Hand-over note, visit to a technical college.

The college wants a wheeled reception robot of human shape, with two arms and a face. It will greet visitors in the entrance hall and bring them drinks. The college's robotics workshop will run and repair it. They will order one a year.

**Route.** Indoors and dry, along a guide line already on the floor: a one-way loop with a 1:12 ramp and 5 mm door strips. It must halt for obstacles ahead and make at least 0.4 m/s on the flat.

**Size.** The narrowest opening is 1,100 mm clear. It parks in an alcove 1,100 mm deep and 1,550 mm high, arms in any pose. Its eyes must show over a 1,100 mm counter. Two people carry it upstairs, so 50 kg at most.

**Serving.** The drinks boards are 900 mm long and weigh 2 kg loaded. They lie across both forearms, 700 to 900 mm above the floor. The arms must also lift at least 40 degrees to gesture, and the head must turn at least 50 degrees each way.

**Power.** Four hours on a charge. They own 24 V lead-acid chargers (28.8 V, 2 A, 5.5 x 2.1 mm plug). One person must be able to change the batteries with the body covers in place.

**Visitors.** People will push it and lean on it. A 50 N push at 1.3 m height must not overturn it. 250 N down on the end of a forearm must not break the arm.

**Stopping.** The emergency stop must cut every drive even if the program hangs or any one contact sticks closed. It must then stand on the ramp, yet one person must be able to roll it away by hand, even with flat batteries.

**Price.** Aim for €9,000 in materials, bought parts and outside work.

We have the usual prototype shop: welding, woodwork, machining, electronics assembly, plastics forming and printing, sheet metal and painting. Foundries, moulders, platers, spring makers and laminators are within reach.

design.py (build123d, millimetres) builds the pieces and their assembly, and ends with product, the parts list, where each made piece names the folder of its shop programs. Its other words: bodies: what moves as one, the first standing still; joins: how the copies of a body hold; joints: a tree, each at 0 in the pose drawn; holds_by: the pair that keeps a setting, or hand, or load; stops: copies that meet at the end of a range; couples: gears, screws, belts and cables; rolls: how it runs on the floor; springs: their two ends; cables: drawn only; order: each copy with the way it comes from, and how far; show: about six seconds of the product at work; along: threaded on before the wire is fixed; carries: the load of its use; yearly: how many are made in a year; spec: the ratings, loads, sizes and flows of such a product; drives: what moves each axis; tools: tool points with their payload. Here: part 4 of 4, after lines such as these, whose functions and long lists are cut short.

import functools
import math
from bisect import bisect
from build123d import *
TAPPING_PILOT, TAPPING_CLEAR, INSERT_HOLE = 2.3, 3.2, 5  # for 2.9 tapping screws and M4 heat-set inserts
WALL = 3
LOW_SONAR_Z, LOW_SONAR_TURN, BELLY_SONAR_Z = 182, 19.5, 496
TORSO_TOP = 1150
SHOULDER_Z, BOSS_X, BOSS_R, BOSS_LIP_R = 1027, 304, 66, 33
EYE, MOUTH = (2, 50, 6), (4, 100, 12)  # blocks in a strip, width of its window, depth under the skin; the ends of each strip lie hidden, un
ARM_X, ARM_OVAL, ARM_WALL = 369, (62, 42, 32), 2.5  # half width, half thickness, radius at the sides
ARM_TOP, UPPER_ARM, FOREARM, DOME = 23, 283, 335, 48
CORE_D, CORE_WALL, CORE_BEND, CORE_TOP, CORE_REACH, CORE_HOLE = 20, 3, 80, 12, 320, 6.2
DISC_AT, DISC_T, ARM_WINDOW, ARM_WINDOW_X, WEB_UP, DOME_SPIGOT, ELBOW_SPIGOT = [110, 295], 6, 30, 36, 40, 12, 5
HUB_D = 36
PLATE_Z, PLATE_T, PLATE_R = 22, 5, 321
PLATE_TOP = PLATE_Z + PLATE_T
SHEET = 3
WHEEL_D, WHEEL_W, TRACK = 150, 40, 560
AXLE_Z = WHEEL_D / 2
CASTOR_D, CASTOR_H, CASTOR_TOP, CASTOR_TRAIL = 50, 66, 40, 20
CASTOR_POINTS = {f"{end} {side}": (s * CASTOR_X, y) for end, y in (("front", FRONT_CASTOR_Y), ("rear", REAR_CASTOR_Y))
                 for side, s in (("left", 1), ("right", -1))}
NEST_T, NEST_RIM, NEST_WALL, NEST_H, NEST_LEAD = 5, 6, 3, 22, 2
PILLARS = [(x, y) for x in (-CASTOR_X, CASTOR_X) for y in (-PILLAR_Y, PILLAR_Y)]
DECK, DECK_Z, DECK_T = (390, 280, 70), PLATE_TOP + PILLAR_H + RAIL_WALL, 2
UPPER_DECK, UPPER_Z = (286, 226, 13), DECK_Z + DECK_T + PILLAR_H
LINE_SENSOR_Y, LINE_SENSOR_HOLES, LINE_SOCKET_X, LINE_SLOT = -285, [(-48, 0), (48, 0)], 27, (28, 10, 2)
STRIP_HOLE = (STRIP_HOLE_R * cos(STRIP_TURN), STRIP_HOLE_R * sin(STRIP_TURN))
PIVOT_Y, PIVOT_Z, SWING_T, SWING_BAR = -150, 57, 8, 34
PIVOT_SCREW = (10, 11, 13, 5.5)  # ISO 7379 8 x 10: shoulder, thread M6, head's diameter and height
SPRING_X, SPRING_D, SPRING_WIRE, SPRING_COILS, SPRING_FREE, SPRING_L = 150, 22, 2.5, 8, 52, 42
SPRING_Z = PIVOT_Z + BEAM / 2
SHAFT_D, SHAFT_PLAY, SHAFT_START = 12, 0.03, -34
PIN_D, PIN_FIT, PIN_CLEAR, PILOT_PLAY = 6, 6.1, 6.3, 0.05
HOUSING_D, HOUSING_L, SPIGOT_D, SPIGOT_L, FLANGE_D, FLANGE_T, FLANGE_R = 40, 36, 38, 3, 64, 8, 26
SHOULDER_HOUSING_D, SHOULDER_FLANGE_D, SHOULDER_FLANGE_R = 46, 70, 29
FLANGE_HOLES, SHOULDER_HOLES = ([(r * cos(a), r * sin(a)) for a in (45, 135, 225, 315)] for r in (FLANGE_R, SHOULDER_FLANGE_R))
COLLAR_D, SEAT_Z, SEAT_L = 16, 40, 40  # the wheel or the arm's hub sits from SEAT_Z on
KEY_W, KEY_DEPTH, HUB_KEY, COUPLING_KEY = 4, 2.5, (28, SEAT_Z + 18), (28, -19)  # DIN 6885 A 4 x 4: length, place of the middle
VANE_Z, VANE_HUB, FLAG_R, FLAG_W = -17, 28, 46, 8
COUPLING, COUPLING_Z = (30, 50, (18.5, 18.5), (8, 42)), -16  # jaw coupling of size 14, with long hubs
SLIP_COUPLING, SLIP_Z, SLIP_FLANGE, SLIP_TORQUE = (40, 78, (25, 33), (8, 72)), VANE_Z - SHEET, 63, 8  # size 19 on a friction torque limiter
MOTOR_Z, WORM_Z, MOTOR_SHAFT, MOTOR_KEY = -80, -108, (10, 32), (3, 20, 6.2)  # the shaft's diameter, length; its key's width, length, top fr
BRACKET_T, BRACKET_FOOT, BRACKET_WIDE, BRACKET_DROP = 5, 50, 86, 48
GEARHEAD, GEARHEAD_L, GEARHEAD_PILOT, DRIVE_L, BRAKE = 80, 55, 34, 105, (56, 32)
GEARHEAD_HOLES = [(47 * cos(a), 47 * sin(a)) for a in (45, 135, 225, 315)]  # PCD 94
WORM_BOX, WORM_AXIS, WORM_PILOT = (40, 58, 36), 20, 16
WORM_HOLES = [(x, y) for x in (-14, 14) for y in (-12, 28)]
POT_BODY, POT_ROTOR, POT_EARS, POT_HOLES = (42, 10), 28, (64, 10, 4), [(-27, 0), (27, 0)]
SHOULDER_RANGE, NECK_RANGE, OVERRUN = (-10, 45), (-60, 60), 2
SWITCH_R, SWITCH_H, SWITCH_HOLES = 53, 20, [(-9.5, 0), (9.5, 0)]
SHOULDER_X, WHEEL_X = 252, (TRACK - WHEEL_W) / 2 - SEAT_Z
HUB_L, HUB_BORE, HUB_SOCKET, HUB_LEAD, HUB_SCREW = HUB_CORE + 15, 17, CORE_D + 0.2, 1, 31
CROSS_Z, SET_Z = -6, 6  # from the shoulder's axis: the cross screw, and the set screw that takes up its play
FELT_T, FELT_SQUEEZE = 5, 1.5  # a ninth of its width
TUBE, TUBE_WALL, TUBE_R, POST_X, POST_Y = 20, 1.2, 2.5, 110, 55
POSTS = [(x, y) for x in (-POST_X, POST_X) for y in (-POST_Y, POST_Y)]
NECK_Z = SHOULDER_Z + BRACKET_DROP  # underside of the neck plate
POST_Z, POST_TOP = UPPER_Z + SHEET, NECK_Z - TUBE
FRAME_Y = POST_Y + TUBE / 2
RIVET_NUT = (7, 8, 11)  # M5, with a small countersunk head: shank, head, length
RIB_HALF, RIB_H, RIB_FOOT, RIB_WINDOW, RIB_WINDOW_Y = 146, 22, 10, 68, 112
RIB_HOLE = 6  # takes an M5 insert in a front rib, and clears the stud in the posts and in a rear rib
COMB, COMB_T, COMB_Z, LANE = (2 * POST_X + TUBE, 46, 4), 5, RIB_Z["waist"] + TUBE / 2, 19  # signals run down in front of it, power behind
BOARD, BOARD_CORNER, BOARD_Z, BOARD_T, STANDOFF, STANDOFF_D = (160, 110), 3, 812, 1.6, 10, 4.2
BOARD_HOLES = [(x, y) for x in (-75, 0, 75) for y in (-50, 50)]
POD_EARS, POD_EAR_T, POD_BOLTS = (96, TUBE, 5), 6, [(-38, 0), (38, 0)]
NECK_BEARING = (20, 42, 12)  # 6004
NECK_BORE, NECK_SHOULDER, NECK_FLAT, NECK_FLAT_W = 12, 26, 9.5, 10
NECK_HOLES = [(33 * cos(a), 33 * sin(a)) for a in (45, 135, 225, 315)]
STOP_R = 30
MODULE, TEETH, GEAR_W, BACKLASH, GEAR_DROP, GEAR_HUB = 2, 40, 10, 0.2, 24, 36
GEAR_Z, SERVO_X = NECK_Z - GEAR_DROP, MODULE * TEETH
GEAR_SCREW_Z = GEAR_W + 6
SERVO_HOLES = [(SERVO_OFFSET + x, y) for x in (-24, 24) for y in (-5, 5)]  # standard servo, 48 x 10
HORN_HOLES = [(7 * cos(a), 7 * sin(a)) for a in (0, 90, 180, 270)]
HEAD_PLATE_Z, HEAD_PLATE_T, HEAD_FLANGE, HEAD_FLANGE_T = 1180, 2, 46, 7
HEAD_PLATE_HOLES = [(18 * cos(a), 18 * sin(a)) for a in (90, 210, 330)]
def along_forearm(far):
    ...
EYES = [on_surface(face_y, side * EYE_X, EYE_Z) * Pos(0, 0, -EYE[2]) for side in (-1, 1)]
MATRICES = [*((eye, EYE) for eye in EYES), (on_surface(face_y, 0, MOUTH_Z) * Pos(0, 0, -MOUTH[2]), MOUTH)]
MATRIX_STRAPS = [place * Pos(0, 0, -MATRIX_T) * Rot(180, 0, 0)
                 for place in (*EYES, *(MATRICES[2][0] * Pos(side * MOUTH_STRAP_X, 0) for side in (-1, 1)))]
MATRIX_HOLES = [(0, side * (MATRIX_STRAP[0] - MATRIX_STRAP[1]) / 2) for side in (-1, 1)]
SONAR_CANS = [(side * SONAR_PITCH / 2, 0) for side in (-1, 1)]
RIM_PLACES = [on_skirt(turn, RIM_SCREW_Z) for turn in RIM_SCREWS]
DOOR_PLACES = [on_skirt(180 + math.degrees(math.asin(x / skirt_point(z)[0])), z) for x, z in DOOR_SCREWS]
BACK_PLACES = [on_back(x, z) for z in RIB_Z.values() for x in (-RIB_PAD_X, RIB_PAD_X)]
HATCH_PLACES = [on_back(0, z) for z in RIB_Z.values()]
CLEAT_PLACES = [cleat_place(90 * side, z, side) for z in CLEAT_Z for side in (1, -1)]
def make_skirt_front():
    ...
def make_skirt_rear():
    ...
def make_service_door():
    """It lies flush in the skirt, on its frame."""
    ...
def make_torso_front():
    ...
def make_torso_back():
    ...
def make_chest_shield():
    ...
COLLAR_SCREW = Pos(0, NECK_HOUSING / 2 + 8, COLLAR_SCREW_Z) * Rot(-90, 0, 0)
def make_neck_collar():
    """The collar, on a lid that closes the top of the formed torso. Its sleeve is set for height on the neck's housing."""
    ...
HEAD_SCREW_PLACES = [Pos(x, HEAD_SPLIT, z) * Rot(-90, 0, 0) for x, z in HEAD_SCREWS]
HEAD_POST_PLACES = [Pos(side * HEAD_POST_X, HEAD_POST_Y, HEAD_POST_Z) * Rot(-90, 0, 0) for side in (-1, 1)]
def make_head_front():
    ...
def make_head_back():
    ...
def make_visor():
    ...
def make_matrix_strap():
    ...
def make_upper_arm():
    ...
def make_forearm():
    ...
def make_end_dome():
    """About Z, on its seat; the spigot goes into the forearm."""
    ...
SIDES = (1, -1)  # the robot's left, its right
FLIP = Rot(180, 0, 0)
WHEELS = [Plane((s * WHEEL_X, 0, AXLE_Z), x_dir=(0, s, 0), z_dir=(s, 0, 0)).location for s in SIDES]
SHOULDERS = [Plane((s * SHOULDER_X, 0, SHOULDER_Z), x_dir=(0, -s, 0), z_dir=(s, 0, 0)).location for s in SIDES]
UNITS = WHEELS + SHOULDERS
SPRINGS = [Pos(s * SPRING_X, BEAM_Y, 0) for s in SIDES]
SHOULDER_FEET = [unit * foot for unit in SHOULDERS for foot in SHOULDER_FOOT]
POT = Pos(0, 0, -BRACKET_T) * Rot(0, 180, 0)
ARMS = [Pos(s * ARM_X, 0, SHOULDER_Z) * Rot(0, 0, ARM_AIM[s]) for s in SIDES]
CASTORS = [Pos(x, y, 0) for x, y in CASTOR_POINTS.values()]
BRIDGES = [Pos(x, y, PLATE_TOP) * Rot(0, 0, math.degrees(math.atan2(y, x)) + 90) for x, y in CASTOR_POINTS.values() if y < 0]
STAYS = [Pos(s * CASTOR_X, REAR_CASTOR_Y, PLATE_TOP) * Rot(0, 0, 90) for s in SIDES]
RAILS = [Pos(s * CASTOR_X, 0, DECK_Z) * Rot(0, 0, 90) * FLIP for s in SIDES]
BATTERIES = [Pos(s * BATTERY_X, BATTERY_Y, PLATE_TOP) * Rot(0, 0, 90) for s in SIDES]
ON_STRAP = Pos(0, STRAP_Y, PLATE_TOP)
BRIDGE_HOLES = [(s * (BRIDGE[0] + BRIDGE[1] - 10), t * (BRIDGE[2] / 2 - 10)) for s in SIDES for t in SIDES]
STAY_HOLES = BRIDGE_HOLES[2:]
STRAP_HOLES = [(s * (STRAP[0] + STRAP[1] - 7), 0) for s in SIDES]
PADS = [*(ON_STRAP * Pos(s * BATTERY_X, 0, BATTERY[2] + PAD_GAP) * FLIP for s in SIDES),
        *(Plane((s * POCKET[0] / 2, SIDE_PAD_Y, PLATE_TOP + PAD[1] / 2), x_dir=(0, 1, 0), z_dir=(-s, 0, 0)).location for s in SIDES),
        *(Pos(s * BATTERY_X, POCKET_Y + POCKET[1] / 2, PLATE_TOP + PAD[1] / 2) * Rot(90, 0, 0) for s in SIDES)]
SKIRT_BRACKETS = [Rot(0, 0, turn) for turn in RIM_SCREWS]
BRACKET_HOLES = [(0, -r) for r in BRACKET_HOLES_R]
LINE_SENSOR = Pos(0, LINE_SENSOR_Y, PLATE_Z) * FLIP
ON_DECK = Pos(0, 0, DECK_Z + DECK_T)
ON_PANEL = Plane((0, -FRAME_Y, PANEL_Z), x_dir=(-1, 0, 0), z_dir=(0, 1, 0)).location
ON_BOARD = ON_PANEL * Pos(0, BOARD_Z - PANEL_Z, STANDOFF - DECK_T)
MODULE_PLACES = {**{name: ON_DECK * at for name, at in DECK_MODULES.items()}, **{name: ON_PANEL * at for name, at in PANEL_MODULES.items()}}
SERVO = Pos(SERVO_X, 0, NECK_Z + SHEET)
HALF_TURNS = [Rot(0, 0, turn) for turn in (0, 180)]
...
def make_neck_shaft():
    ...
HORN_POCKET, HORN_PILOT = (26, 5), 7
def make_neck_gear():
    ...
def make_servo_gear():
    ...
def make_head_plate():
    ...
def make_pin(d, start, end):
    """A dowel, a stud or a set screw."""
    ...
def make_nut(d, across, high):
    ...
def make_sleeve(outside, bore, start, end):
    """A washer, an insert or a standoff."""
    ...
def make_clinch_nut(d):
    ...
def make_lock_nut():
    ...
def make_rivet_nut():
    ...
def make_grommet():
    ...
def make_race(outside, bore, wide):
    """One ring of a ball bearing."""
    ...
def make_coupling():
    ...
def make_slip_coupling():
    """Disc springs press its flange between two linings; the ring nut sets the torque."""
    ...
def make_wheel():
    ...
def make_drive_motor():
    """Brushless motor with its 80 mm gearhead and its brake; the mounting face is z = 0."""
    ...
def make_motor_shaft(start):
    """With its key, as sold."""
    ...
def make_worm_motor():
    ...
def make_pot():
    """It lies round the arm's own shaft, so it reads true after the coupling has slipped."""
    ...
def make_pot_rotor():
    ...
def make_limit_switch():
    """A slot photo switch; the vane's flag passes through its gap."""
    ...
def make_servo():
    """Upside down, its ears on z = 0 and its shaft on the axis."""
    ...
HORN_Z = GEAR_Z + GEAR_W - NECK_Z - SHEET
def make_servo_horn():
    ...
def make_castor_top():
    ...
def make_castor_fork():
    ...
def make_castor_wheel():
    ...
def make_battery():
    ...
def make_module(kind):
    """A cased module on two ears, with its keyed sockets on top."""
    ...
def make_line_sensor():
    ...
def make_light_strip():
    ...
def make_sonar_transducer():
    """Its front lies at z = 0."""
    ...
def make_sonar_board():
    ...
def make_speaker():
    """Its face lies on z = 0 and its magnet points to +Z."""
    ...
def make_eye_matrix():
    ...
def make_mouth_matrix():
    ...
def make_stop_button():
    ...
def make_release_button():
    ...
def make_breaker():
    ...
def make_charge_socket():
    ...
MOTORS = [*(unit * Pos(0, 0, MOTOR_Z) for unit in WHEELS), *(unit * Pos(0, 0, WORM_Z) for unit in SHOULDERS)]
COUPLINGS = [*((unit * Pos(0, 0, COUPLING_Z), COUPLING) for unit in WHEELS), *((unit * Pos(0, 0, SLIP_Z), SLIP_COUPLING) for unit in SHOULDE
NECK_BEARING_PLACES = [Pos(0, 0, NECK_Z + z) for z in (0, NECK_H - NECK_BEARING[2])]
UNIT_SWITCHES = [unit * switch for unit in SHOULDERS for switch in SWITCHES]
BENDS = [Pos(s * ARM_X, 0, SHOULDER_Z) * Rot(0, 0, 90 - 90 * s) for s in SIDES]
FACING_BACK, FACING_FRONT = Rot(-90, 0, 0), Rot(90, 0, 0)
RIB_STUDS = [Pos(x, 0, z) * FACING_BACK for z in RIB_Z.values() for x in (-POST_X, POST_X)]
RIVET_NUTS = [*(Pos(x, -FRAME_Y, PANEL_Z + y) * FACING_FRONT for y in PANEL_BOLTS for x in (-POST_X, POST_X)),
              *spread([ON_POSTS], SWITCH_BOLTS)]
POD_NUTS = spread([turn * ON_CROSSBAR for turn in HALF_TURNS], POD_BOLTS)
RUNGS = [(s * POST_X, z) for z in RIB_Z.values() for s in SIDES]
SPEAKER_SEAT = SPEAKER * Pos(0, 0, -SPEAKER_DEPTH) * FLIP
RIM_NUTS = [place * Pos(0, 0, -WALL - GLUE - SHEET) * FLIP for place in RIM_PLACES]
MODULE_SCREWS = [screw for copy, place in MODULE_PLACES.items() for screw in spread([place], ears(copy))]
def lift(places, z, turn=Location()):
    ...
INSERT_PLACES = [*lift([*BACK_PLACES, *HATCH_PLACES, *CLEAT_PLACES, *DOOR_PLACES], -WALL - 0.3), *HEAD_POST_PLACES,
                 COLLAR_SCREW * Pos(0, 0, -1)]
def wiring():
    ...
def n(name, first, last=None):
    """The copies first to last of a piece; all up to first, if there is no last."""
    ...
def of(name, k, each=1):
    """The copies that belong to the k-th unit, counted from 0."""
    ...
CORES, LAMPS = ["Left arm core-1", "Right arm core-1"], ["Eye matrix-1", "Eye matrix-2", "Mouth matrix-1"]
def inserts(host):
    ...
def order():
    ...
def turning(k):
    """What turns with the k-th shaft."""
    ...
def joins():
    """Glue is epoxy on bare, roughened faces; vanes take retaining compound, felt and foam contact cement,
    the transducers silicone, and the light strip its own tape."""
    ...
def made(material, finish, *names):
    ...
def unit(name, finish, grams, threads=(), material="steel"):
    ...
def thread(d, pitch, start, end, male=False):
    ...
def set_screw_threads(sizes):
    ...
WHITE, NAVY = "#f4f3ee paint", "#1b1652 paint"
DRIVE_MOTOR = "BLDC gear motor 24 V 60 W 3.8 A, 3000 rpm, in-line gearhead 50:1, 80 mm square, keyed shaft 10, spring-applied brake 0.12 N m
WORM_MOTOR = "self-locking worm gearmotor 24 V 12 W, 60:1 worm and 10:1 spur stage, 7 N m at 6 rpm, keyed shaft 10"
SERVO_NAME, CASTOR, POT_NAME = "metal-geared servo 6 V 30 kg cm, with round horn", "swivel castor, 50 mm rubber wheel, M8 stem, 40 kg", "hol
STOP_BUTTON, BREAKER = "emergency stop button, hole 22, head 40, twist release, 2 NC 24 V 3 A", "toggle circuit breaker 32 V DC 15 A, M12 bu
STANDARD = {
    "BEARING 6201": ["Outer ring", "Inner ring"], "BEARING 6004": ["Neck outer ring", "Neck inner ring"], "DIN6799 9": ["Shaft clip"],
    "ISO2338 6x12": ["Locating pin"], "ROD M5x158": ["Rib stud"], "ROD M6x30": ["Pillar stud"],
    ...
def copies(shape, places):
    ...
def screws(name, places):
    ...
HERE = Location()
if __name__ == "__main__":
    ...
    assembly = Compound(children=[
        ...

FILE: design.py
        *copies(make_pin(PIN_D, 0, 12), lift(spread(WHEELS, [(0, FLANGE_R)]) + spread(SHOULDERS, [(0, SHOULDER_FLANGE_R)]), FLANGE_T - 12)),  # Locating pin
        *screws("Wheel housing screw", lift(spread(WHEELS, FLANGE_HOLES), FLANGE_T)),  # Wheel housing screw
        *screws("Housing screw", lift(spread(SHOULDERS, SHOULDER_HOLES), FLANGE_T)),  # Housing screw
        *copies(make_coupling(), lift(WHEELS, COUPLING_Z)),  # Coupling
        *copies(make_slip_coupling(), lift(SHOULDERS, SLIP_Z)),  # Slip coupling
        *screws("Coupling screw", [place * Pos(0, y + 6, -z) * FACING_BACK for place, sizes in COUPLINGS for y, z in zip((SHAFT_D / 2 - KEY_DEPTH + KEY_W, MOTOR_KEY[2]), sizes[3])]),  # Coupling screw
        *copies(make_end_washer(), lift(UNITS, SEAT_Z + SEAT_L)),  # End washer
        *screws("End screw", lift(UNITS, SEAT_Z + SEAT_L + SHEET)),  # End screw
        *copies(make_wheel(), lift(WHEELS, SEAT_Z)),  # Wheel
        *copies(make_drive_motor(), MOTORS[:2]),  # Drive motor
        *copies(make_motor_shaft(-19.95), MOTORS[:2]),  # Drive motor shaft
        *screws("Drive motor screw", lift(spread(MOTORS[:2], GEARHEAD_HOLES), -GEARHEAD_L, FLIP)),  # Drive motor screw
        *copies(make_castor_top(), CASTORS),  # Castor top
        *copies(make_castor_fork(), CASTORS),  # Castor fork
        *copies(make_castor_wheel(), [castor * Pos(0, CASTOR_TRAIL, CASTOR_D / 2) * Rot(0, 90, 0) for castor in CASTORS]),  # Castor wheel
        *copies(make_castor_hood(), lift(CASTORS, CASTOR_H)),  # Castor hood
        *copies(make_castor_bridge(), BRIDGES),  # Castor bridge
        *copies(make_castor_stay(), STAYS),  # Castor stay
        *copies(make_lock_nut(), lift(CASTORS[:2], CASTOR_H + SHEET)),  # Castor nut
        *copies(make_castor_leg(), lift(CASTORS[2:], CASTOR_H + SHEET)),  # Castor leg
        *copies(make_castor_rail(), RAILS),  # Castor rail
        *screws("Rail screw", lift(CASTORS[2:], DECK_Z)),  # Rail screw
        *screws("Bridge screw", lift(spread(BRIDGES, BRIDGE_HOLES) + spread(STAYS, STAY_HOLES), SHEET)),  # Bridge screw
        LINE_SENSOR * make_line_sensor(),  # Line sensor-1
        *screws("Line sensor screw", lift(spread([LINE_SENSOR], LINE_SENSOR_HOLES), 7.6)),  # Line sensor screw
        Pos(0, 0, PLATE_Z - 2) * make_light_strip(),  # Light strip-1
        Pos(*STRIP_HOLE, PLATE_Z) * make_grommet(),  # Grommet-1
        *copies(make_skirt_bracket(), SKIRT_BRACKETS),  # Skirt bracket
        *copies(make_clinch_nut(6), RIM_NUTS),  # Rim nut
        *screws("Bracket screw", lift(spread(SKIRT_BRACKETS, BRACKET_HOLES), PLATE_TOP + SHEET)),  # Bracket screw
        ON_STRAP * make_battery_nest(),  # Battery nest-1
        *copies(make_battery(), BATTERIES),  # Battery
        *copies(make_battery_pad(), PADS),  # Battery pad
        ON_STRAP * Pos(0, 0, NEST_T) * make_battery_strap(),  # Battery strap-1
        *screws("Strap screw", lift(spread([ON_STRAP], STRAP_HOLES), NEST_T + SHEET)),  # Strap screw
        *copies(make_pillar(), spread([Pos(0, 0, PLATE_TOP), ON_DECK], PILLARS)),  # Pillar
        *screws("Pillar screw", lift(spread([HERE], PILLARS), PLATE_Z, FLIP) + lift(spread([HERE], PILLARS), POST_Z)),  # Pillar screw
        *screws("Pillar stud", lift(spread([ON_DECK], PILLARS), 13)),  # Pillar stud
        Pos(0, 0, DECK_Z) * make_lower_deck(),  # Lower deck-1
        *copies(make_module("Wheel driver"), [MODULE_PLACES[copy] for copy in n("Wheel driver", 2)]),  # Wheel driver
        *copies(make_module("Shoulder driver"), [MODULE_PLACES[copy] for copy in n("Shoulder driver", 2)]),  # Shoulder driver
        MODULE_PLACES["Converter 12 V-1"] * make_module("Converter"),  # Converter 12 V-1
        MODULE_PLACES["Converter 6 V-1"] * make_module("Converter"),  # Converter 6 V-1
        MODULE_PLACES["Converter 5 V-1"] * make_module("Converter"),  # Converter 5 V-1
        MODULE_PLACES["Fuse holder-1"] * make_module("Fuse holder"),  # Fuse holder-1
        MODULE_PLACES["Battery guard-1"] * make_module("Battery guard"),  # Battery guard-1
        MODULE_PLACES["Relay-1"] * make_module("Relay"),  # Relay-1
        *copies(make_module("Terminal block"), [MODULE_PLACES[copy] for copy in n("Terminal block", 2)]),  # Terminal block
        MODULE_PLACES["Sound module-1"] * make_module("Sound module"),  # Sound module-1
        MODULE_PLACES["Radio module-1"] * make_module("Radio module"),  # Radio module-1
        *screws("Module screw", lift(MODULE_SCREWS, 2)),  # Module screw
        *copies(make_clinch_nut(3), lift(MODULE_SCREWS, -DECK_T, FLIP)),  # Module nut
        Pos(0, 0, UPPER_Z) * make_upper_deck(),  # Upper deck-1
        *copies(make_post(), [Pos(x, y, POST_Z) * HALF_TURNS[y > 0] for x, y in POSTS]),  # Post
        *copies(make_rung(), [Pos(x, RUNG_L / 2, z) * FACING_FRONT for x, z in RUNGS]),  # Rung
        *copies(make_crossbar(), [turn * Pos(-CROSSBAR_L / 2, POST_Y, POST_TOP + TUBE / 2) * Rot(0, 90, 0) for turn in HALF_TURNS[::-1]]),  # Crossbar
        Pos(0, 0, NECK_Z) * make_neck_plate(),  # Neck plate-1
        *copies(make_clinch_nut(5), lift(spread([HERE], NECK_HOLES), NECK_Z, FLIP)),  # Neck nut
        Pos(0, 0, COMB_Z) * make_cable_comb(),  # Cable comb-1
        *screws("Comb screw", lift(spread([HERE], COMB_HOLES), COMB_Z + COMB_T)),  # Comb screw
        ON_PANEL * make_board_panel(),  # Board panel-1
        *copies(make_sleeve(STANDOFF_D, 3, 0, STANDOFF), lift(spread([ON_BOARD], BOARD_HOLES), -STANDOFF)),  # Standoff
        ON_BOARD * make_controller_board(),  # Controller board-1
        *screws("Board screw", lift(spread([ON_BOARD], BOARD_HOLES), BOARD_T)),  # Board screw
        *copies(make_chest_rib(), HALF_TURNS),  # Chest rib
        *copies(make_waist_rib(), HALF_TURNS),  # Waist rib
        *copies(make_sleeve(RIB_HOLE, 5, 0, -RIB_FOOT), lift(RIB_STUDS, -FRAME_Y)),  # Rib insert
        *copies(make_sleeve(10, 5.3, 0, 1), lift(RIB_STUDS, FRAME_Y + RIB_FOOT)),  # Rib washer
        *screws("Rib stud", lift(RIB_STUDS, FRAME_Y + RIB_FOOT + 8)),  # Rib stud
        *copies(make_nut(5, 8, 4.7), lift(RIB_STUDS, FRAME_Y + RIB_FOOT + 1)),  # Rib nut
        *screws("Panel bolt", lift(RIVET_NUTS, DECK_T)),  # Panel bolt
        *copies(make_rivet_nut(), RIVET_NUTS + POD_NUTS),  # Rivet nut
        *copies(make_worm_motor(), MOTORS[2:]),  # Worm motor
        *copies(make_motor_shaft(3.05 - WORM_BOX[2]), MOTORS[2:]),  # Worm motor shaft
        *screws("Worm screw", lift(spread(MOTORS[2:], WORM_HOLES), BRACKET_T)),  # Worm screw
        *copies(make_pot(), [unit * POT for unit in SHOULDERS]),  # Potentiometer
        *copies(make_pot_rotor(), [unit * POT for unit in SHOULDERS]),  # Potentiometer rotor
        *screws("Potentiometer screw", lift(spread([unit * POT for unit in SHOULDERS], POT_HOLES), POT_EARS[2])),  # Potentiometer screw
        *copies(make_vane_spacer(), lift(SHOULDERS, VANE_Z)),  # Vane spacer
        *copies(make_limit_vane(), [unit * Pos(0, 0, VANE_Z - SHEET / 2) * Rot(0, 90 - 90 * s, 0) for unit, s in zip(SHOULDERS, SIDES)]),  # Limit vane
        *copies(make_limit_switch(), UNIT_SWITCHES),  # Limit switch
        *screws("Switch screw", lift(spread(UNIT_SWITCHES, SWITCH_HOLES), 3)),  # Switch screw
        *screws("Shoulder foot screw", lift(SHOULDER_FEET, SHEET)),  # Shoulder foot screw
        *copies(make_arm_hub(), lift(SHOULDERS, SEAT_Z)),  # Arm hub
        *copies(make_felt_ring(), lift(SHOULDERS, BOSS_X - SHOULDER_X - FELT_T)),  # Felt ring
        BENDS[0] * make_left_shoulder_bend(),  # Left shoulder bend-1
        BENDS[1] * make_right_shoulder_bend(),  # Right shoulder bend-1
        *screws("Bend screw", [Pos(s * (SHOULDER_X + SEAT_Z + HUB_SCREW), HUB_D / 2 + 3, SHOULDER_Z) * FACING_BACK for s in SIDES]),  # Bend screw
        *screws("Core screw", [Pos(s * ARM_X, CORE_D / 2 + 8, SHOULDER_Z + SET_Z) * FACING_BACK for s in SIDES]),  # Core screw
        *screws("Cross screw", [Pos(s * ARM_X, HUB_D / 2 - 0.5, SHOULDER_Z + CROSS_Z) * FACING_BACK for s in SIDES]),  # Cross screw
        ARMS[0] * make_left_arm_core(),  # Left arm core-1
        ARMS[1] * make_right_arm_core(),  # Right arm core-1
        *copies(make_core_plug(), lift(BENDS, CORE_TOP - PLUG_L)),  # Core plug
        *copies(make_upper_arm(), ARMS),  # Upper arm
        *copies(make_forearm(), ARMS),  # Forearm
        *copies(make_spacer_disc(), [arm * along_forearm(far) for arm in ARMS for far in DISC_AT]),  # Spacer disc
        *copies(make_end_dome(), [arm * along_forearm(FOREARM) for arm in ARMS]),  # End dome
        Pos(0, 0, NECK_Z) * make_neck_housing(),  # Neck housing-1
        *copies(make_race(NECK_BEARING[1], 27.4, NECK_BEARING[2]), NECK_BEARING_PLACES),  # Neck outer ring
        *copies(make_race(27, NECK_D, NECK_BEARING[2]), NECK_BEARING_PLACES),  # Neck inner ring
        Pos(0, 0, GEAR_Z) * make_neck_shaft(),  # Neck shaft-1
        Pos(0, STOP_R, NECK_Z + SPIGOT_L + FLANGE_T - 32) * make_pin(PIN_D, 0, 32),  # Neck stop pin-1
        *screws("Neck screw", lift(spread([HERE], NECK_HOLES), NECK_Z + SPIGOT_L + FLANGE_T)),  # Neck screw
        Pos(0, 0, GEAR_Z) * make_neck_gear(),  # Neck gear-1
        *screws("Gear screw", [Pos(-NECK_FLAT - 8, 0, GEAR_Z + GEAR_SCREW_Z) * Rot(0, -90, 0)]),  # Gear screw
        SERVO * make_servo(),  # Servo-1
        SERVO * Rot(0, 0, 180 / TEETH) * make_servo_horn(),  # Servo horn-1
        *screws("Servo screw", lift(spread([SERVO], SERVO_HOLES), 2.5)),  # Servo screw
        Pos(SERVO_X, 0, GEAR_Z) * Rot(0, 0, 180 / TEETH) * make_servo_gear(),  # Servo gear-1
        *screws("Horn screw", lift(spread([Pos(SERVO_X, 0, GEAR_Z) * Rot(0, 0, 180 / TEETH)], HORN_HOLES), HORN_POCKET[1], FLIP)),  # Horn screw
        HERE * make_skirt_front(),  # Skirt front-1
        HERE * make_skirt_rear(),  # Skirt rear-1
        *copies(make_sleeve(12, 6.4, 0, 1.6), RIM_PLACES),  # Rim washer
        *screws("Rim screw", lift(RIM_PLACES, 1.6)),  # Rim screw
        *copies(make_lower_cleat(), HALF_TURNS),  # Lower cleat
        *copies(make_upper_cleat(), HALF_TURNS),  # Upper cleat
        HERE * make_door_frame(),  # Door frame-1
        HERE * make_service_door(),  # Service door-1
        *screws("Door screw", DOOR_PLACES),  # Door screw
        *copies(make_low_sonar_holder(), [HERE, Rot(0, 0, 2 * LOW_SONAR_TURN)]),  # Low sonar holder
        HERE * make_belly_sonar_holder(),  # Belly sonar holder-1
        *copies(make_sonar_transducer(), spread(SONARS, SONAR_CANS)),  # Sonar transducer
        *copies(make_sonar_board(), [place * SONAR_BACK for place in SONARS]),  # Sonar board
        *screws("Sonar screw", lift(spread([place * SONAR_BACK for place in SONARS], SONAR_SCREWS), BOARD_T)),  # Sonar screw
        HERE * make_speaker_ring(),  # Speaker ring-1
        SPEAKER_SEAT * make_speaker(),  # Speaker-1
        *screws("Speaker screw", lift(spread([SPEAKER_SEAT], SPEAKER_SCREWS), 2)),  # Speaker screw
        HERE * make_torso_front(),  # Torso front-1
        HERE * make_torso_back(),  # Torso back-1
        *copies(make_torso_cleat(), HALF_TURNS),  # Torso cleat
        HERE * make_chest_shield(),  # Chest shield-1
        HERE * make_neck_collar(),  # Neck collar-1
        *screws("Collar screw", [COLLAR_SCREW]),  # Collar screw
        *copies(make_sleeve(INSERT_HOLE, 4, 0, -6), INSERT_PLACES),  # Insert
        *screws("Shell screw", CLEAT_PLACES + BACK_PLACES),  # Shell screw
        ON_POSTS * make_switch_panel(),  # Switch panel-1
        HERE * make_rear_hatch(),  # Rear hatch-1
        *screws("Hatch screw", lift(HATCH_PLACES, WALL)),  # Hatch screw
        ON_CROSSBAR * make_stop_pod(),  # Stop pod-1
        HALF_TURNS[1] * ON_CROSSBAR * make_front_stop_pod(),  # Front stop pod-1
        *screws("Pod screw", lift(POD_NUTS, POD_EAR_T)),  # Pod screw
        *copies(make_stop_button(), [ON_POD, ON_FRONT_POD]),  # Stop button
        *copies(make_nut(22, 27, 6), lift([ON_POD, ON_FRONT_POD], -WALL, FLIP)),  # Stop button nut
        ON_SWITCH_PANEL["release"] * make_release_button(),  # Release button-1
        ON_SWITCH_PANEL["release"] * Pos(0, 0, -DECK_T) * FLIP * make_nut(22, 27, 6),  # Release button nut-1
        ON_SWITCH_PANEL["breaker"] * make_breaker(),  # Breaker-1
        ON_SWITCH_PANEL["breaker"] * make_nut(12, 15, 3),  # Breaker nut-1
        ON_SWITCH_PANEL["charge"] * make_charge_socket(),  # Charge socket-1
        ON_SWITCH_PANEL["charge"] * Pos(0, 0, -DECK_T) * FLIP * make_nut(8, 13, 4),  # Socket nut-1
        HERE * make_head_plate(),  # Head plate-1
        *screws("Head plate screw", lift(spread([HERE], HEAD_PLATE_HOLES), HEAD_PLATE_Z + HEAD_PLATE_T)),  # Head plate screw
        HERE * make_head_front(),  # Head front-1
        HERE * make_head_back(),  # Head back-1
        HERE * make_visor(),  # Visor-1
        *screws("Head post screw", lift(HEAD_POST_PLACES, HEAD_PLATE_T)),  # Head post screw
        *screws("Head screw", lift(HEAD_SCREW_PLACES, 4)),  # Head screw
        *copies(make_eye_matrix(), EYES),  # Eye matrix
        MATRICES[2][0] * make_mouth_matrix(),  # Mouth matrix-1
        *copies(make_matrix_strap(), MATRIX_STRAPS),  # Matrix strap
        *screws("Matrix screw", lift(spread(MATRIX_STRAPS, MATRIX_HOLES), SHEET)),  # Matrix screw
    ])

product = {
    "name": "Reception and serving robot",
    "yearly": 1,
    "pieces": {
        **made("ABS", NAVY, "Skirt front", "Skirt rear", "Chest shield"), **made("ABS", WHITE, "Torso front", "Torso back"),
        **made("PA12", NAVY, "Visor", "Service door", "Castor hood"), **made("PA12", "#f2c200 paint", "Stop pod", "Front stop pod"),
        **made("PA12", WHITE, "Head front", "Head back", "Neck collar", "Rear hatch", "Left shoulder bend", "Right shoulder bend",
               "Upper arm", "Forearm", "End dome"),
        **made("PA12", "grey plastic", "Chest rib", "Waist rib", "Torso cleat", "Lower cleat", "Upper cleat", "Low sonar holder",
               "Belly sonar holder", "Speaker ring", "Door frame", "Battery nest"),
        **made("aluminium 6061-T6", "aluminium", "Base plate", "Pillar", "Bearing housing", "Arm hub", "Core plug", "Neck housing",
               "Neck shaft", "Neck gear", "Swing arm", "Drive plate", "Worm plate", "Drive spacer", "Worm spacer", "Spring post", "Spring cap",
               "Left shoulder housing", "Right shoulder housing", "Vane spacer", "Castor leg", "Left arm core", "Right arm core"),
        **made("aluminium 5052-H32", "aluminium", "Lower deck", "Board panel", "Castor bridge", "Castor stay", "Head plate", "Switch panel",
               "Skirt bracket"),
        **made("aluminium 5052-H32", "black paint", "Battery strap"),
        **made("aluminium 6063-T6", "aluminium", "Swing beam", "Castor rail"),
        **made("mild steel S235", "zinc steel", "Pivot lug", "Shoulder bracket", "Limit vane", "End washer"),
        **made("spring steel", "steel", "Wheel spring"),
        **made("mild steel S235", "dark grey paint", "Upper deck", "Post", "Rung", "Crossbar", "Neck plate"),
        **made("alloy steel 42CrMo4", "steel", "Drive shaft"), **made("acetal (POM)", "white plastic", "Servo gear"),
        **made("ABS", "white plastic", "Spacer disc", "Cable comb", "Matrix strap"),
        **made("foam", "black rubber", "Battery pad"),
        **made("felt", "white felt", "Felt ring"), **made("FR4", "green", "Controller board"),
        **{name: {"bought": bought} for bought, names in STANDARD.items() for name in names},
        "Hub key": unit("parallel key DIN 6885 A 4x4x28", "steel", 3), "Coupling key": unit("parallel key DIN 6885 A 4x4x28", "steel", 3),
        "Neck stop pin": unit("hardened dowel pin ISO 8734 6 m6 x 32", "steel", 7, material="bearing steel 100Cr6"),
        "Grommet": unit("rubber cable grommet, hole 12, bore 7", "black rubber", 0.8, material="rubber"),
        "Rivet nut": unit("small-head countersunk blind rivet nut M5, hole 7", "zinc steel", 1.6, [thread(5, 0.8, (0, 0, 0), (0, 0, -RIVET_NUT[2]))]),
        "Coupling": unit("jaw coupling size 14 with long hubs, 30 x 50, keyed bores 10 and 12, 12.5 N m", "aluminium", 75,
                         set_screw_threads(COUPLING), "aluminium"),
        "Slip coupling": unit(f"friction torque limiter 2 to 10 N m, set to {SLIP_TORQUE}, with jaw coupling size 19, 63 x 78, keyed bores 10 and 12",
                              "steel", 300, set_screw_threads(SLIP_COUPLING)),
        "Pivot bush": unit("flanged polymer plain bearing 8 x 10 x 9", "dark grey plastic", 0.6, material="acetal (POM)"),
        "Pivot screw": unit("shoulder screw ISO 7379 8 x 10, M6", "blackened steel", 11, [thread(6, 1, (0, 0, 0), (0, 0, -PIVOT_SCREW[1]), True)]),
        "Wheel": unit("drive wheel 150 x 40, polyurethane tread on a nylon centre with a steel hub, bore 12 with keyway",
                      "dark grey plastic", 520, material="PA6"),
        "Drive motor": unit(DRIVE_MOTOR, "dark grey paint", 1850), "Drive motor shaft": unit(DRIVE_MOTOR, "steel", 30),
        "Worm motor": unit(WORM_MOTOR, "zinc steel", 370, [thread(4, 0.7, (x, y, 0), (x, y, -9)) for x, y in WORM_HOLES]),
        "Worm motor shaft": unit(WORM_MOTOR, "steel", 40),
        "Potentiometer": unit(POT_NAME, "blue plastic", 8, material="PA6"),
        "Potentiometer rotor": unit(POT_NAME, "white plastic", 1, material="PA6"),

        "Limit switch": unit("slot photo sensor 5 V, gap 5, open collector, on when dark", "black plastic", 3, material="PC"),
        "Servo": unit(SERVO_NAME, "black plastic", 62, material="PA6"),
        "Servo horn": unit(SERVO_NAME, "aluminium", 5, (thread(3, 0.5, (x, y, HORN_Z), (x, y, HORN_Z + 3)) for x, y in HORN_HOLES),
                           "aluminium"),
        "Castor top": unit(CASTOR, "zinc steel", 55, [thread(8, 1.25, (0, 0, CASTOR_H), (0, 0, CASTOR_H + 17), True)]),
        "Castor fork": unit(CASTOR, "zinc steel", 60), "Castor wheel": unit(CASTOR, "dark grey plastic", 45, material="PA6"),
        "Battery": unit("sealed lead-acid battery 12 V 12 Ah, 151 x 98 x 95", "black plastic", 3600, material="ABS"),
        "Wheel driver": unit("brushless motor driver module 24 V 10 A, Hall inputs, enable input, settable ramp and current limit, electric braking",
                             "black paint", 170, material="aluminium"),
        "Shoulder driver": unit("H-bridge driver module 24 V 5 A, enable input, settable current limit", "blue plastic", 45, material="aluminium"),
        **{f"Converter {volts} V": unit(f"DC converter module 24 V to {volts} V {rating}", "aluminium", 45, material="aluminium")
           for volts, rating in ((12, "3 A"), (6, "5 A, enable input"), (5, "3 A"))},
        "Fuse holder": unit("twin blade fuse holder with 20 A and 3 A fuses", "black plastic", 30, material="PA6"),
        "Battery guard": unit("low-voltage disconnect module 24 V 20 A, off at 21.6 V", "blue plastic", 40, material="ABS"),
        "Relay": unit("power relay, coil 24 V with diode, contact 40 A", "black plastic", 35, material="PA6"),
        "Terminal block": unit("two-tier terminal block, 8 ways, 30 A, bridged, with blade fuses", "grey plastic", 70, material="PA6"),
        "Sound module": unit("MP3 sound module 12 V with 5 W amplifier, serial input", "blue plastic", 20, material="ABS"),
        "Radio module": unit("radio module 433 MHz 5 V, serial", "blue plastic", 6, material="ABS"),
        "Line sensor": unit("six-element reflective line sensor module 5 V", "black plastic", 12, material="FR4"),
        "Light strip": unit("side-bending red LED strip 12 V 9 W, self-adhesive", "#ff2a1a plastic", 40, material="PVC"),
        "Sonar transducer": unit("ultrasonic transducer 40 kHz, can 16 x 12, with lead", "aluminium", 3, material="aluminium"),
        "Sonar board": unit("ultrasonic ranging module 40 kHz 5 V for two transducers on leads", "blue plastic", 5, material="FR4"),
        "Speaker": unit("speaker 66 mm 8 ohm 5 W", "black paint", 110),
        **{name: unit(f"red LED matrix strip 5 V, {blocks} MAX7219 blocks of 8 x 8 dots, 32 square", "#ff6a3c plastic", 15 * blocks, material="PC")
           for name, (blocks, _, _) in (("Eye matrix", EYE), ("Mouth matrix", MOUTH))},
        "Stop button": unit(STOP_BUTTON, "red plastic", 45, [thread(22, 1.5, (0, 0, 0), (0, 0, -16), True)], "PA6"),
        "Release button": unit("push button, hole 22, spring return, 1 NO and 1 NC 24 V 3 A", "blue plastic", 25,
                               [thread(22, 1.5, (0, 0, 0), (0, 0, -16), True)], "PA6"),
        **{name: unit("panel nut M22 x 1.5", "black plastic", 2, [thread(22, 1.5, (0, 0, 0), (0, 0, 6))], "PA6")
           for name in ("Stop button nut", "Release button nut")},
        "Breaker": unit(BREAKER, "black plastic", 45, [thread(12, 1, (0, 0, -DECK_T), (0, 0, 8), True)], "PA6"),
        "Breaker nut": unit("panel nut M12 x 1", "chrome", 2, [thread(12, 1, (0, 0, 0), (0, 0, 3))]),
    },
    "bodies": {
        "chassis": ["Base plate-1"],
        "swing frame": ["Swing beam-1", *n("Outer ring", 4),
                        *(copy for name in ("Swing arm", "Pivot bush", "Bearing housing", "Locating pin", "Drive motor", "Drive plate")
                          for copy in n(name, 2)),
                        *(copy for name in ("Drive spacer", "Drive motor screw", "Spacer screw", "Wheel housing screw") for copy in n(name, 8))],
        **{f"{side} wheel": [*turning(k), *of("Wheel", k), *of("Drive motor shaft", k)] for k, side in enumerate(("left", "right"))},
        **{f"{side} arm": [*turning(k + 2), f"{side.capitalize()} shoulder bend-1", CORES[k], *of("Spacer disc", k, 2),
                           *(f"{name}-{k + 1}" for name in ("Worm motor shaft", "Potentiometer rotor", "Vane spacer", "Limit vane", "Arm hub",
                                                            "Felt ring", "Bend screw", "Core screw", "Cross screw", "Core plug", "Upper arm",
                                                            "Forearm", "End dome"))]
           for k, side in enumerate(("left", "right"))},
        **{f"{corner} castor {part}": of(f"Castor {part}", k) for k, corner in enumerate(CASTOR_POINTS) for part in ("fork", "wheel")},
        "head": ["Neck shaft-1", "Neck gear-1", "Gear screw-1", "Head plate-1", "Head front-1", "Head back-1", "Visor-1", *LAMPS,
                 *n("Neck inner ring", 2), *n("Head plate screw", 3), *n("Head post screw", 2), *n("Head screw", 4),
                 *(step["put"][0] for step in inserts("Head front-1")), *n("Matrix strap", 4), *n("Matrix screw", 8)],
        "servo gear": ["Servo horn-1", "Servo gear-1", *n("Horn screw", 4)],
    },
    "joins": joins(),
    "joints": [
        {"name": "suspension", "type": "hinge", "on": "chassis", "moves": "swing frame", "at": [0, PIVOT_Y, PIVOT_Z], "axis": [1, 0, 0],
         "range": SWING_RANGE, "holds_by": "load"},  # the floor holds it against its springs; the wheels drop where the floor falls away
        *({"name": f"{side} wheel", "type": "hinge", "on": "swing frame", "moves": f"{side} wheel", "at": [s * TRACK / 2, 0, AXLE_Z],
           "axis": [1, 0, 0]} for side, s in zip(("left", "right"), SIDES)),
        *({"name": f"{side} shoulder", "type": "hinge", "on": "chassis", "moves": f"{side} arm", "at": [s * BOSS_X, 0, SHOULDER_Z],
           "axis": [-1, 0, 0], "range": list(SHOULDER_RANGE)} for side, s in zip(("left", "right"), SIDES)),
        {"name": "neck", "type": "hinge", "on": "chassis", "moves": "head", "at": [0, 0, TORSO_TOP], "axis": [0, 0, 1],
         "range": list(NECK_RANGE)},
        {"name": "neck servo", "type": "hinge", "on": "chassis", "moves": "servo gear", "at": [SERVO_X, 0, GEAR_Z], "axis": [0, 0, 1]},
        *({"name": f"{corner} swivel", "type": "hinge", "on": "chassis", "moves": f"{corner} castor fork", "at": [x, y, CASTOR_H - 9],
           "axis": [0, 0, 1]} for corner, (x, y) in CASTOR_POINTS.items()),
        *({"name": f"{corner} castor", "type": "hinge", "on": f"{corner} castor fork", "moves": f"{corner} castor wheel",
           "at": [x, y + CASTOR_TRAIL, CASTOR_D / 2], "axis": [1, 0, 0]} for corner, (x, y) in CASTOR_POINTS.items()),
    ],
    "stops": [{"joint": "suspension", "at": at, "between": ["Swing beam-1", stop]} for at, stop in zip(SWING_RANGE, ("Spring post-1", "Spring cap-1"))],
    "springs": [{"copy": copy, "from": ["swing frame", [x, y, SPRING_Z]], "to": ["chassis", [x, y, SPRING_Z + SPRING_L]]}
                for copy, (x, y) in zip(n("Wheel spring", 2), flat(SPRINGS))],
    "couples": [{"follows": "neck servo", "drive": "neck", "ratio": -1, "between": ["Servo gear-1", "Neck gear-1"]}],
    "rolls": {"along": [0, -1, 0], "wheels": [["left wheel", "Wheel-1"], ["right wheel", "Wheel-2"],
                                              *([f"{corner} castor", f"Castor wheel-{k + 1}"] for k, corner in enumerate(CASTOR_POINTS))]},
    "drives": [
        *({"joint": f"{side} wheel", "by": [f"Drive motor-{k}", f"Drive motor shaft-{k}"], "rated": 8, "peak": 9.5, "speed": 360,
           "brake": True} for k, side in ((1, "left"), (2, "right"))),
        *({"joint": f"{side} shoulder", "by": [f"Worm motor-{k}", f"Worm motor shaft-{k}"], "rated": 7, "peak": SLIP_TORQUE, "speed": 20}
          for k, side in ((1, "left"), (2, "right"))),
        {"joint": "neck", "by": ["Servo-1", "Servo horn-1"], "rated": 1, "peak": 2.9, "speed": 60},
    ],
    "tools": [{"on": f"Forearm-{k + 1}", "at": [round(v) for v in (arm * along_forearm(FOREARM - 55) * Pos(0, ARM_OVAL[1], 0)).position],
               "payload_kg": 1} for k, arm in enumerate(ARMS)],
    "carries": [{"on": n("Forearm", 2), "newtons": 20}],  # a tray. 18 N on an empty forearm's end slips its coupling, and the arm sinks onto its stop
    # Rails. A terminal block's upper tier is plus, with a fuse or a link in each way, and its lower tier minus. Single leads of 3.5 are 2.5 mm2
    #   24 V, 15 A: two 12 V 12 Ah batteries in series > 20 A fuse > breaker on the switch panel > battery guard > terminal block 1
    #   charging socket, for a 28.8 V 2 A charger: its own 3 A fuse, behind the 20 A fuse and ahead of the breaker
    #   24 V motor rail, 12 A: block 1 > relay contact 30 to 87 > block 2, which feeds all five drives
    #   24 V safety chain, 0.5 A: block 1 (2 A fuse) > controller's rails plug > both stop buttons' first contacts in series > relay coil (86 plus, 85 minus),
    #     brakes and precharge. Coil and brakes each return through a watchdog transistor, which conducts only while the program keeps
    #     pulsing its charge pump: the button, a reset, a hung program or a flat battery each drop the motor rail and apply the brakes.
    #     Before the relay closes, the controller charges the motor rail through 22 ohm
    #   5 V enable line, the stop's second channel: both stop buttons' second contacts in series > release button's NC contact > enable inputs of the four
    #     drivers and of the 6 V converter. It stops all five drives without the relay and without the program
    #   the controller reads both channels, the motor rail (block 2, 1 A slow fuse) and the battery. It won't start if the channels disagree
    #     or the contact has welded, waits for a new order after a stop, and calls for its charger from 23 V down
    #   brake release, 0.42 A: the charging socket's fuse > release button's NO contact > controller's release plug. While the button is
    #     held the robot rolls free, also when it is stopped, switched off or cut off by the guard
    #   12 V and 5 V, 3 A each: converters on block 1 (3 A fuses). 6 V, 5 A: converter on block 2 (3 A fuse). All share one minus
    # Loads; cables from the guard and to drivers, converters, brakes and lamps are two-core, grey ones multi-core with their own supply and ground
    #   wheel motors, 3.8 A, limited to 4.5 A at the peak torque: wheel drivers on block 2 (7.5 A fuses, 1.5 mm2), one cable for three phases and the Hall encoder; speed, direction and pulses at the controller's wheel plugs
    #   wheel brakes, 0.21 A, 6 N m at each wheel: controller's brake plugs, on an output of their own, so it parks while arms and head work
    #   shoulder motors, 0.7 A, limited to 1 A: H-bridges on block 2 (3 A fuses), controller's shoulder plugs; no brakes, the worms hold
    #   neck servo, 3 A at stall: 6 V converter, and the controller's servo plug
    #   two potentiometers, four limit switches, three sonar boards, line sensor, radio: 5 V and an input each at the controller's plugs;
    #     potentiometers and vanes sit on the arms' side of the slip couplings, so a slip is seen at once and driven back
    #   three matrix strips, chained, 2 A: the controller's face plug, through the hollow neck shaft with a slack loop in the head
    #   light strip, sound module with its speaker: 12 V converter
    "cables": wiring(),
    "order": order(),
    "show": [
        {"light": True, "seconds": 0.3},
        {"move": {"roll": 450, "left shoulder": 8, "right shoulder": 8}, "seconds": 1.5},
        {"move": {"neck": 45}, "seconds": 0.8},
        {"move": {"neck": -45, "left shoulder": 40, "right shoulder": 40}, "seconds": 1.7},
        {"move": {"neck": 0, "left shoulder": 0, "right shoulder": 0, "roll": 700}, "seconds": 2},
    ],
    "spec": {"grams": 37000, "volts": 24, "run_hours": 4, "size": [949, 880, 1380]},
}
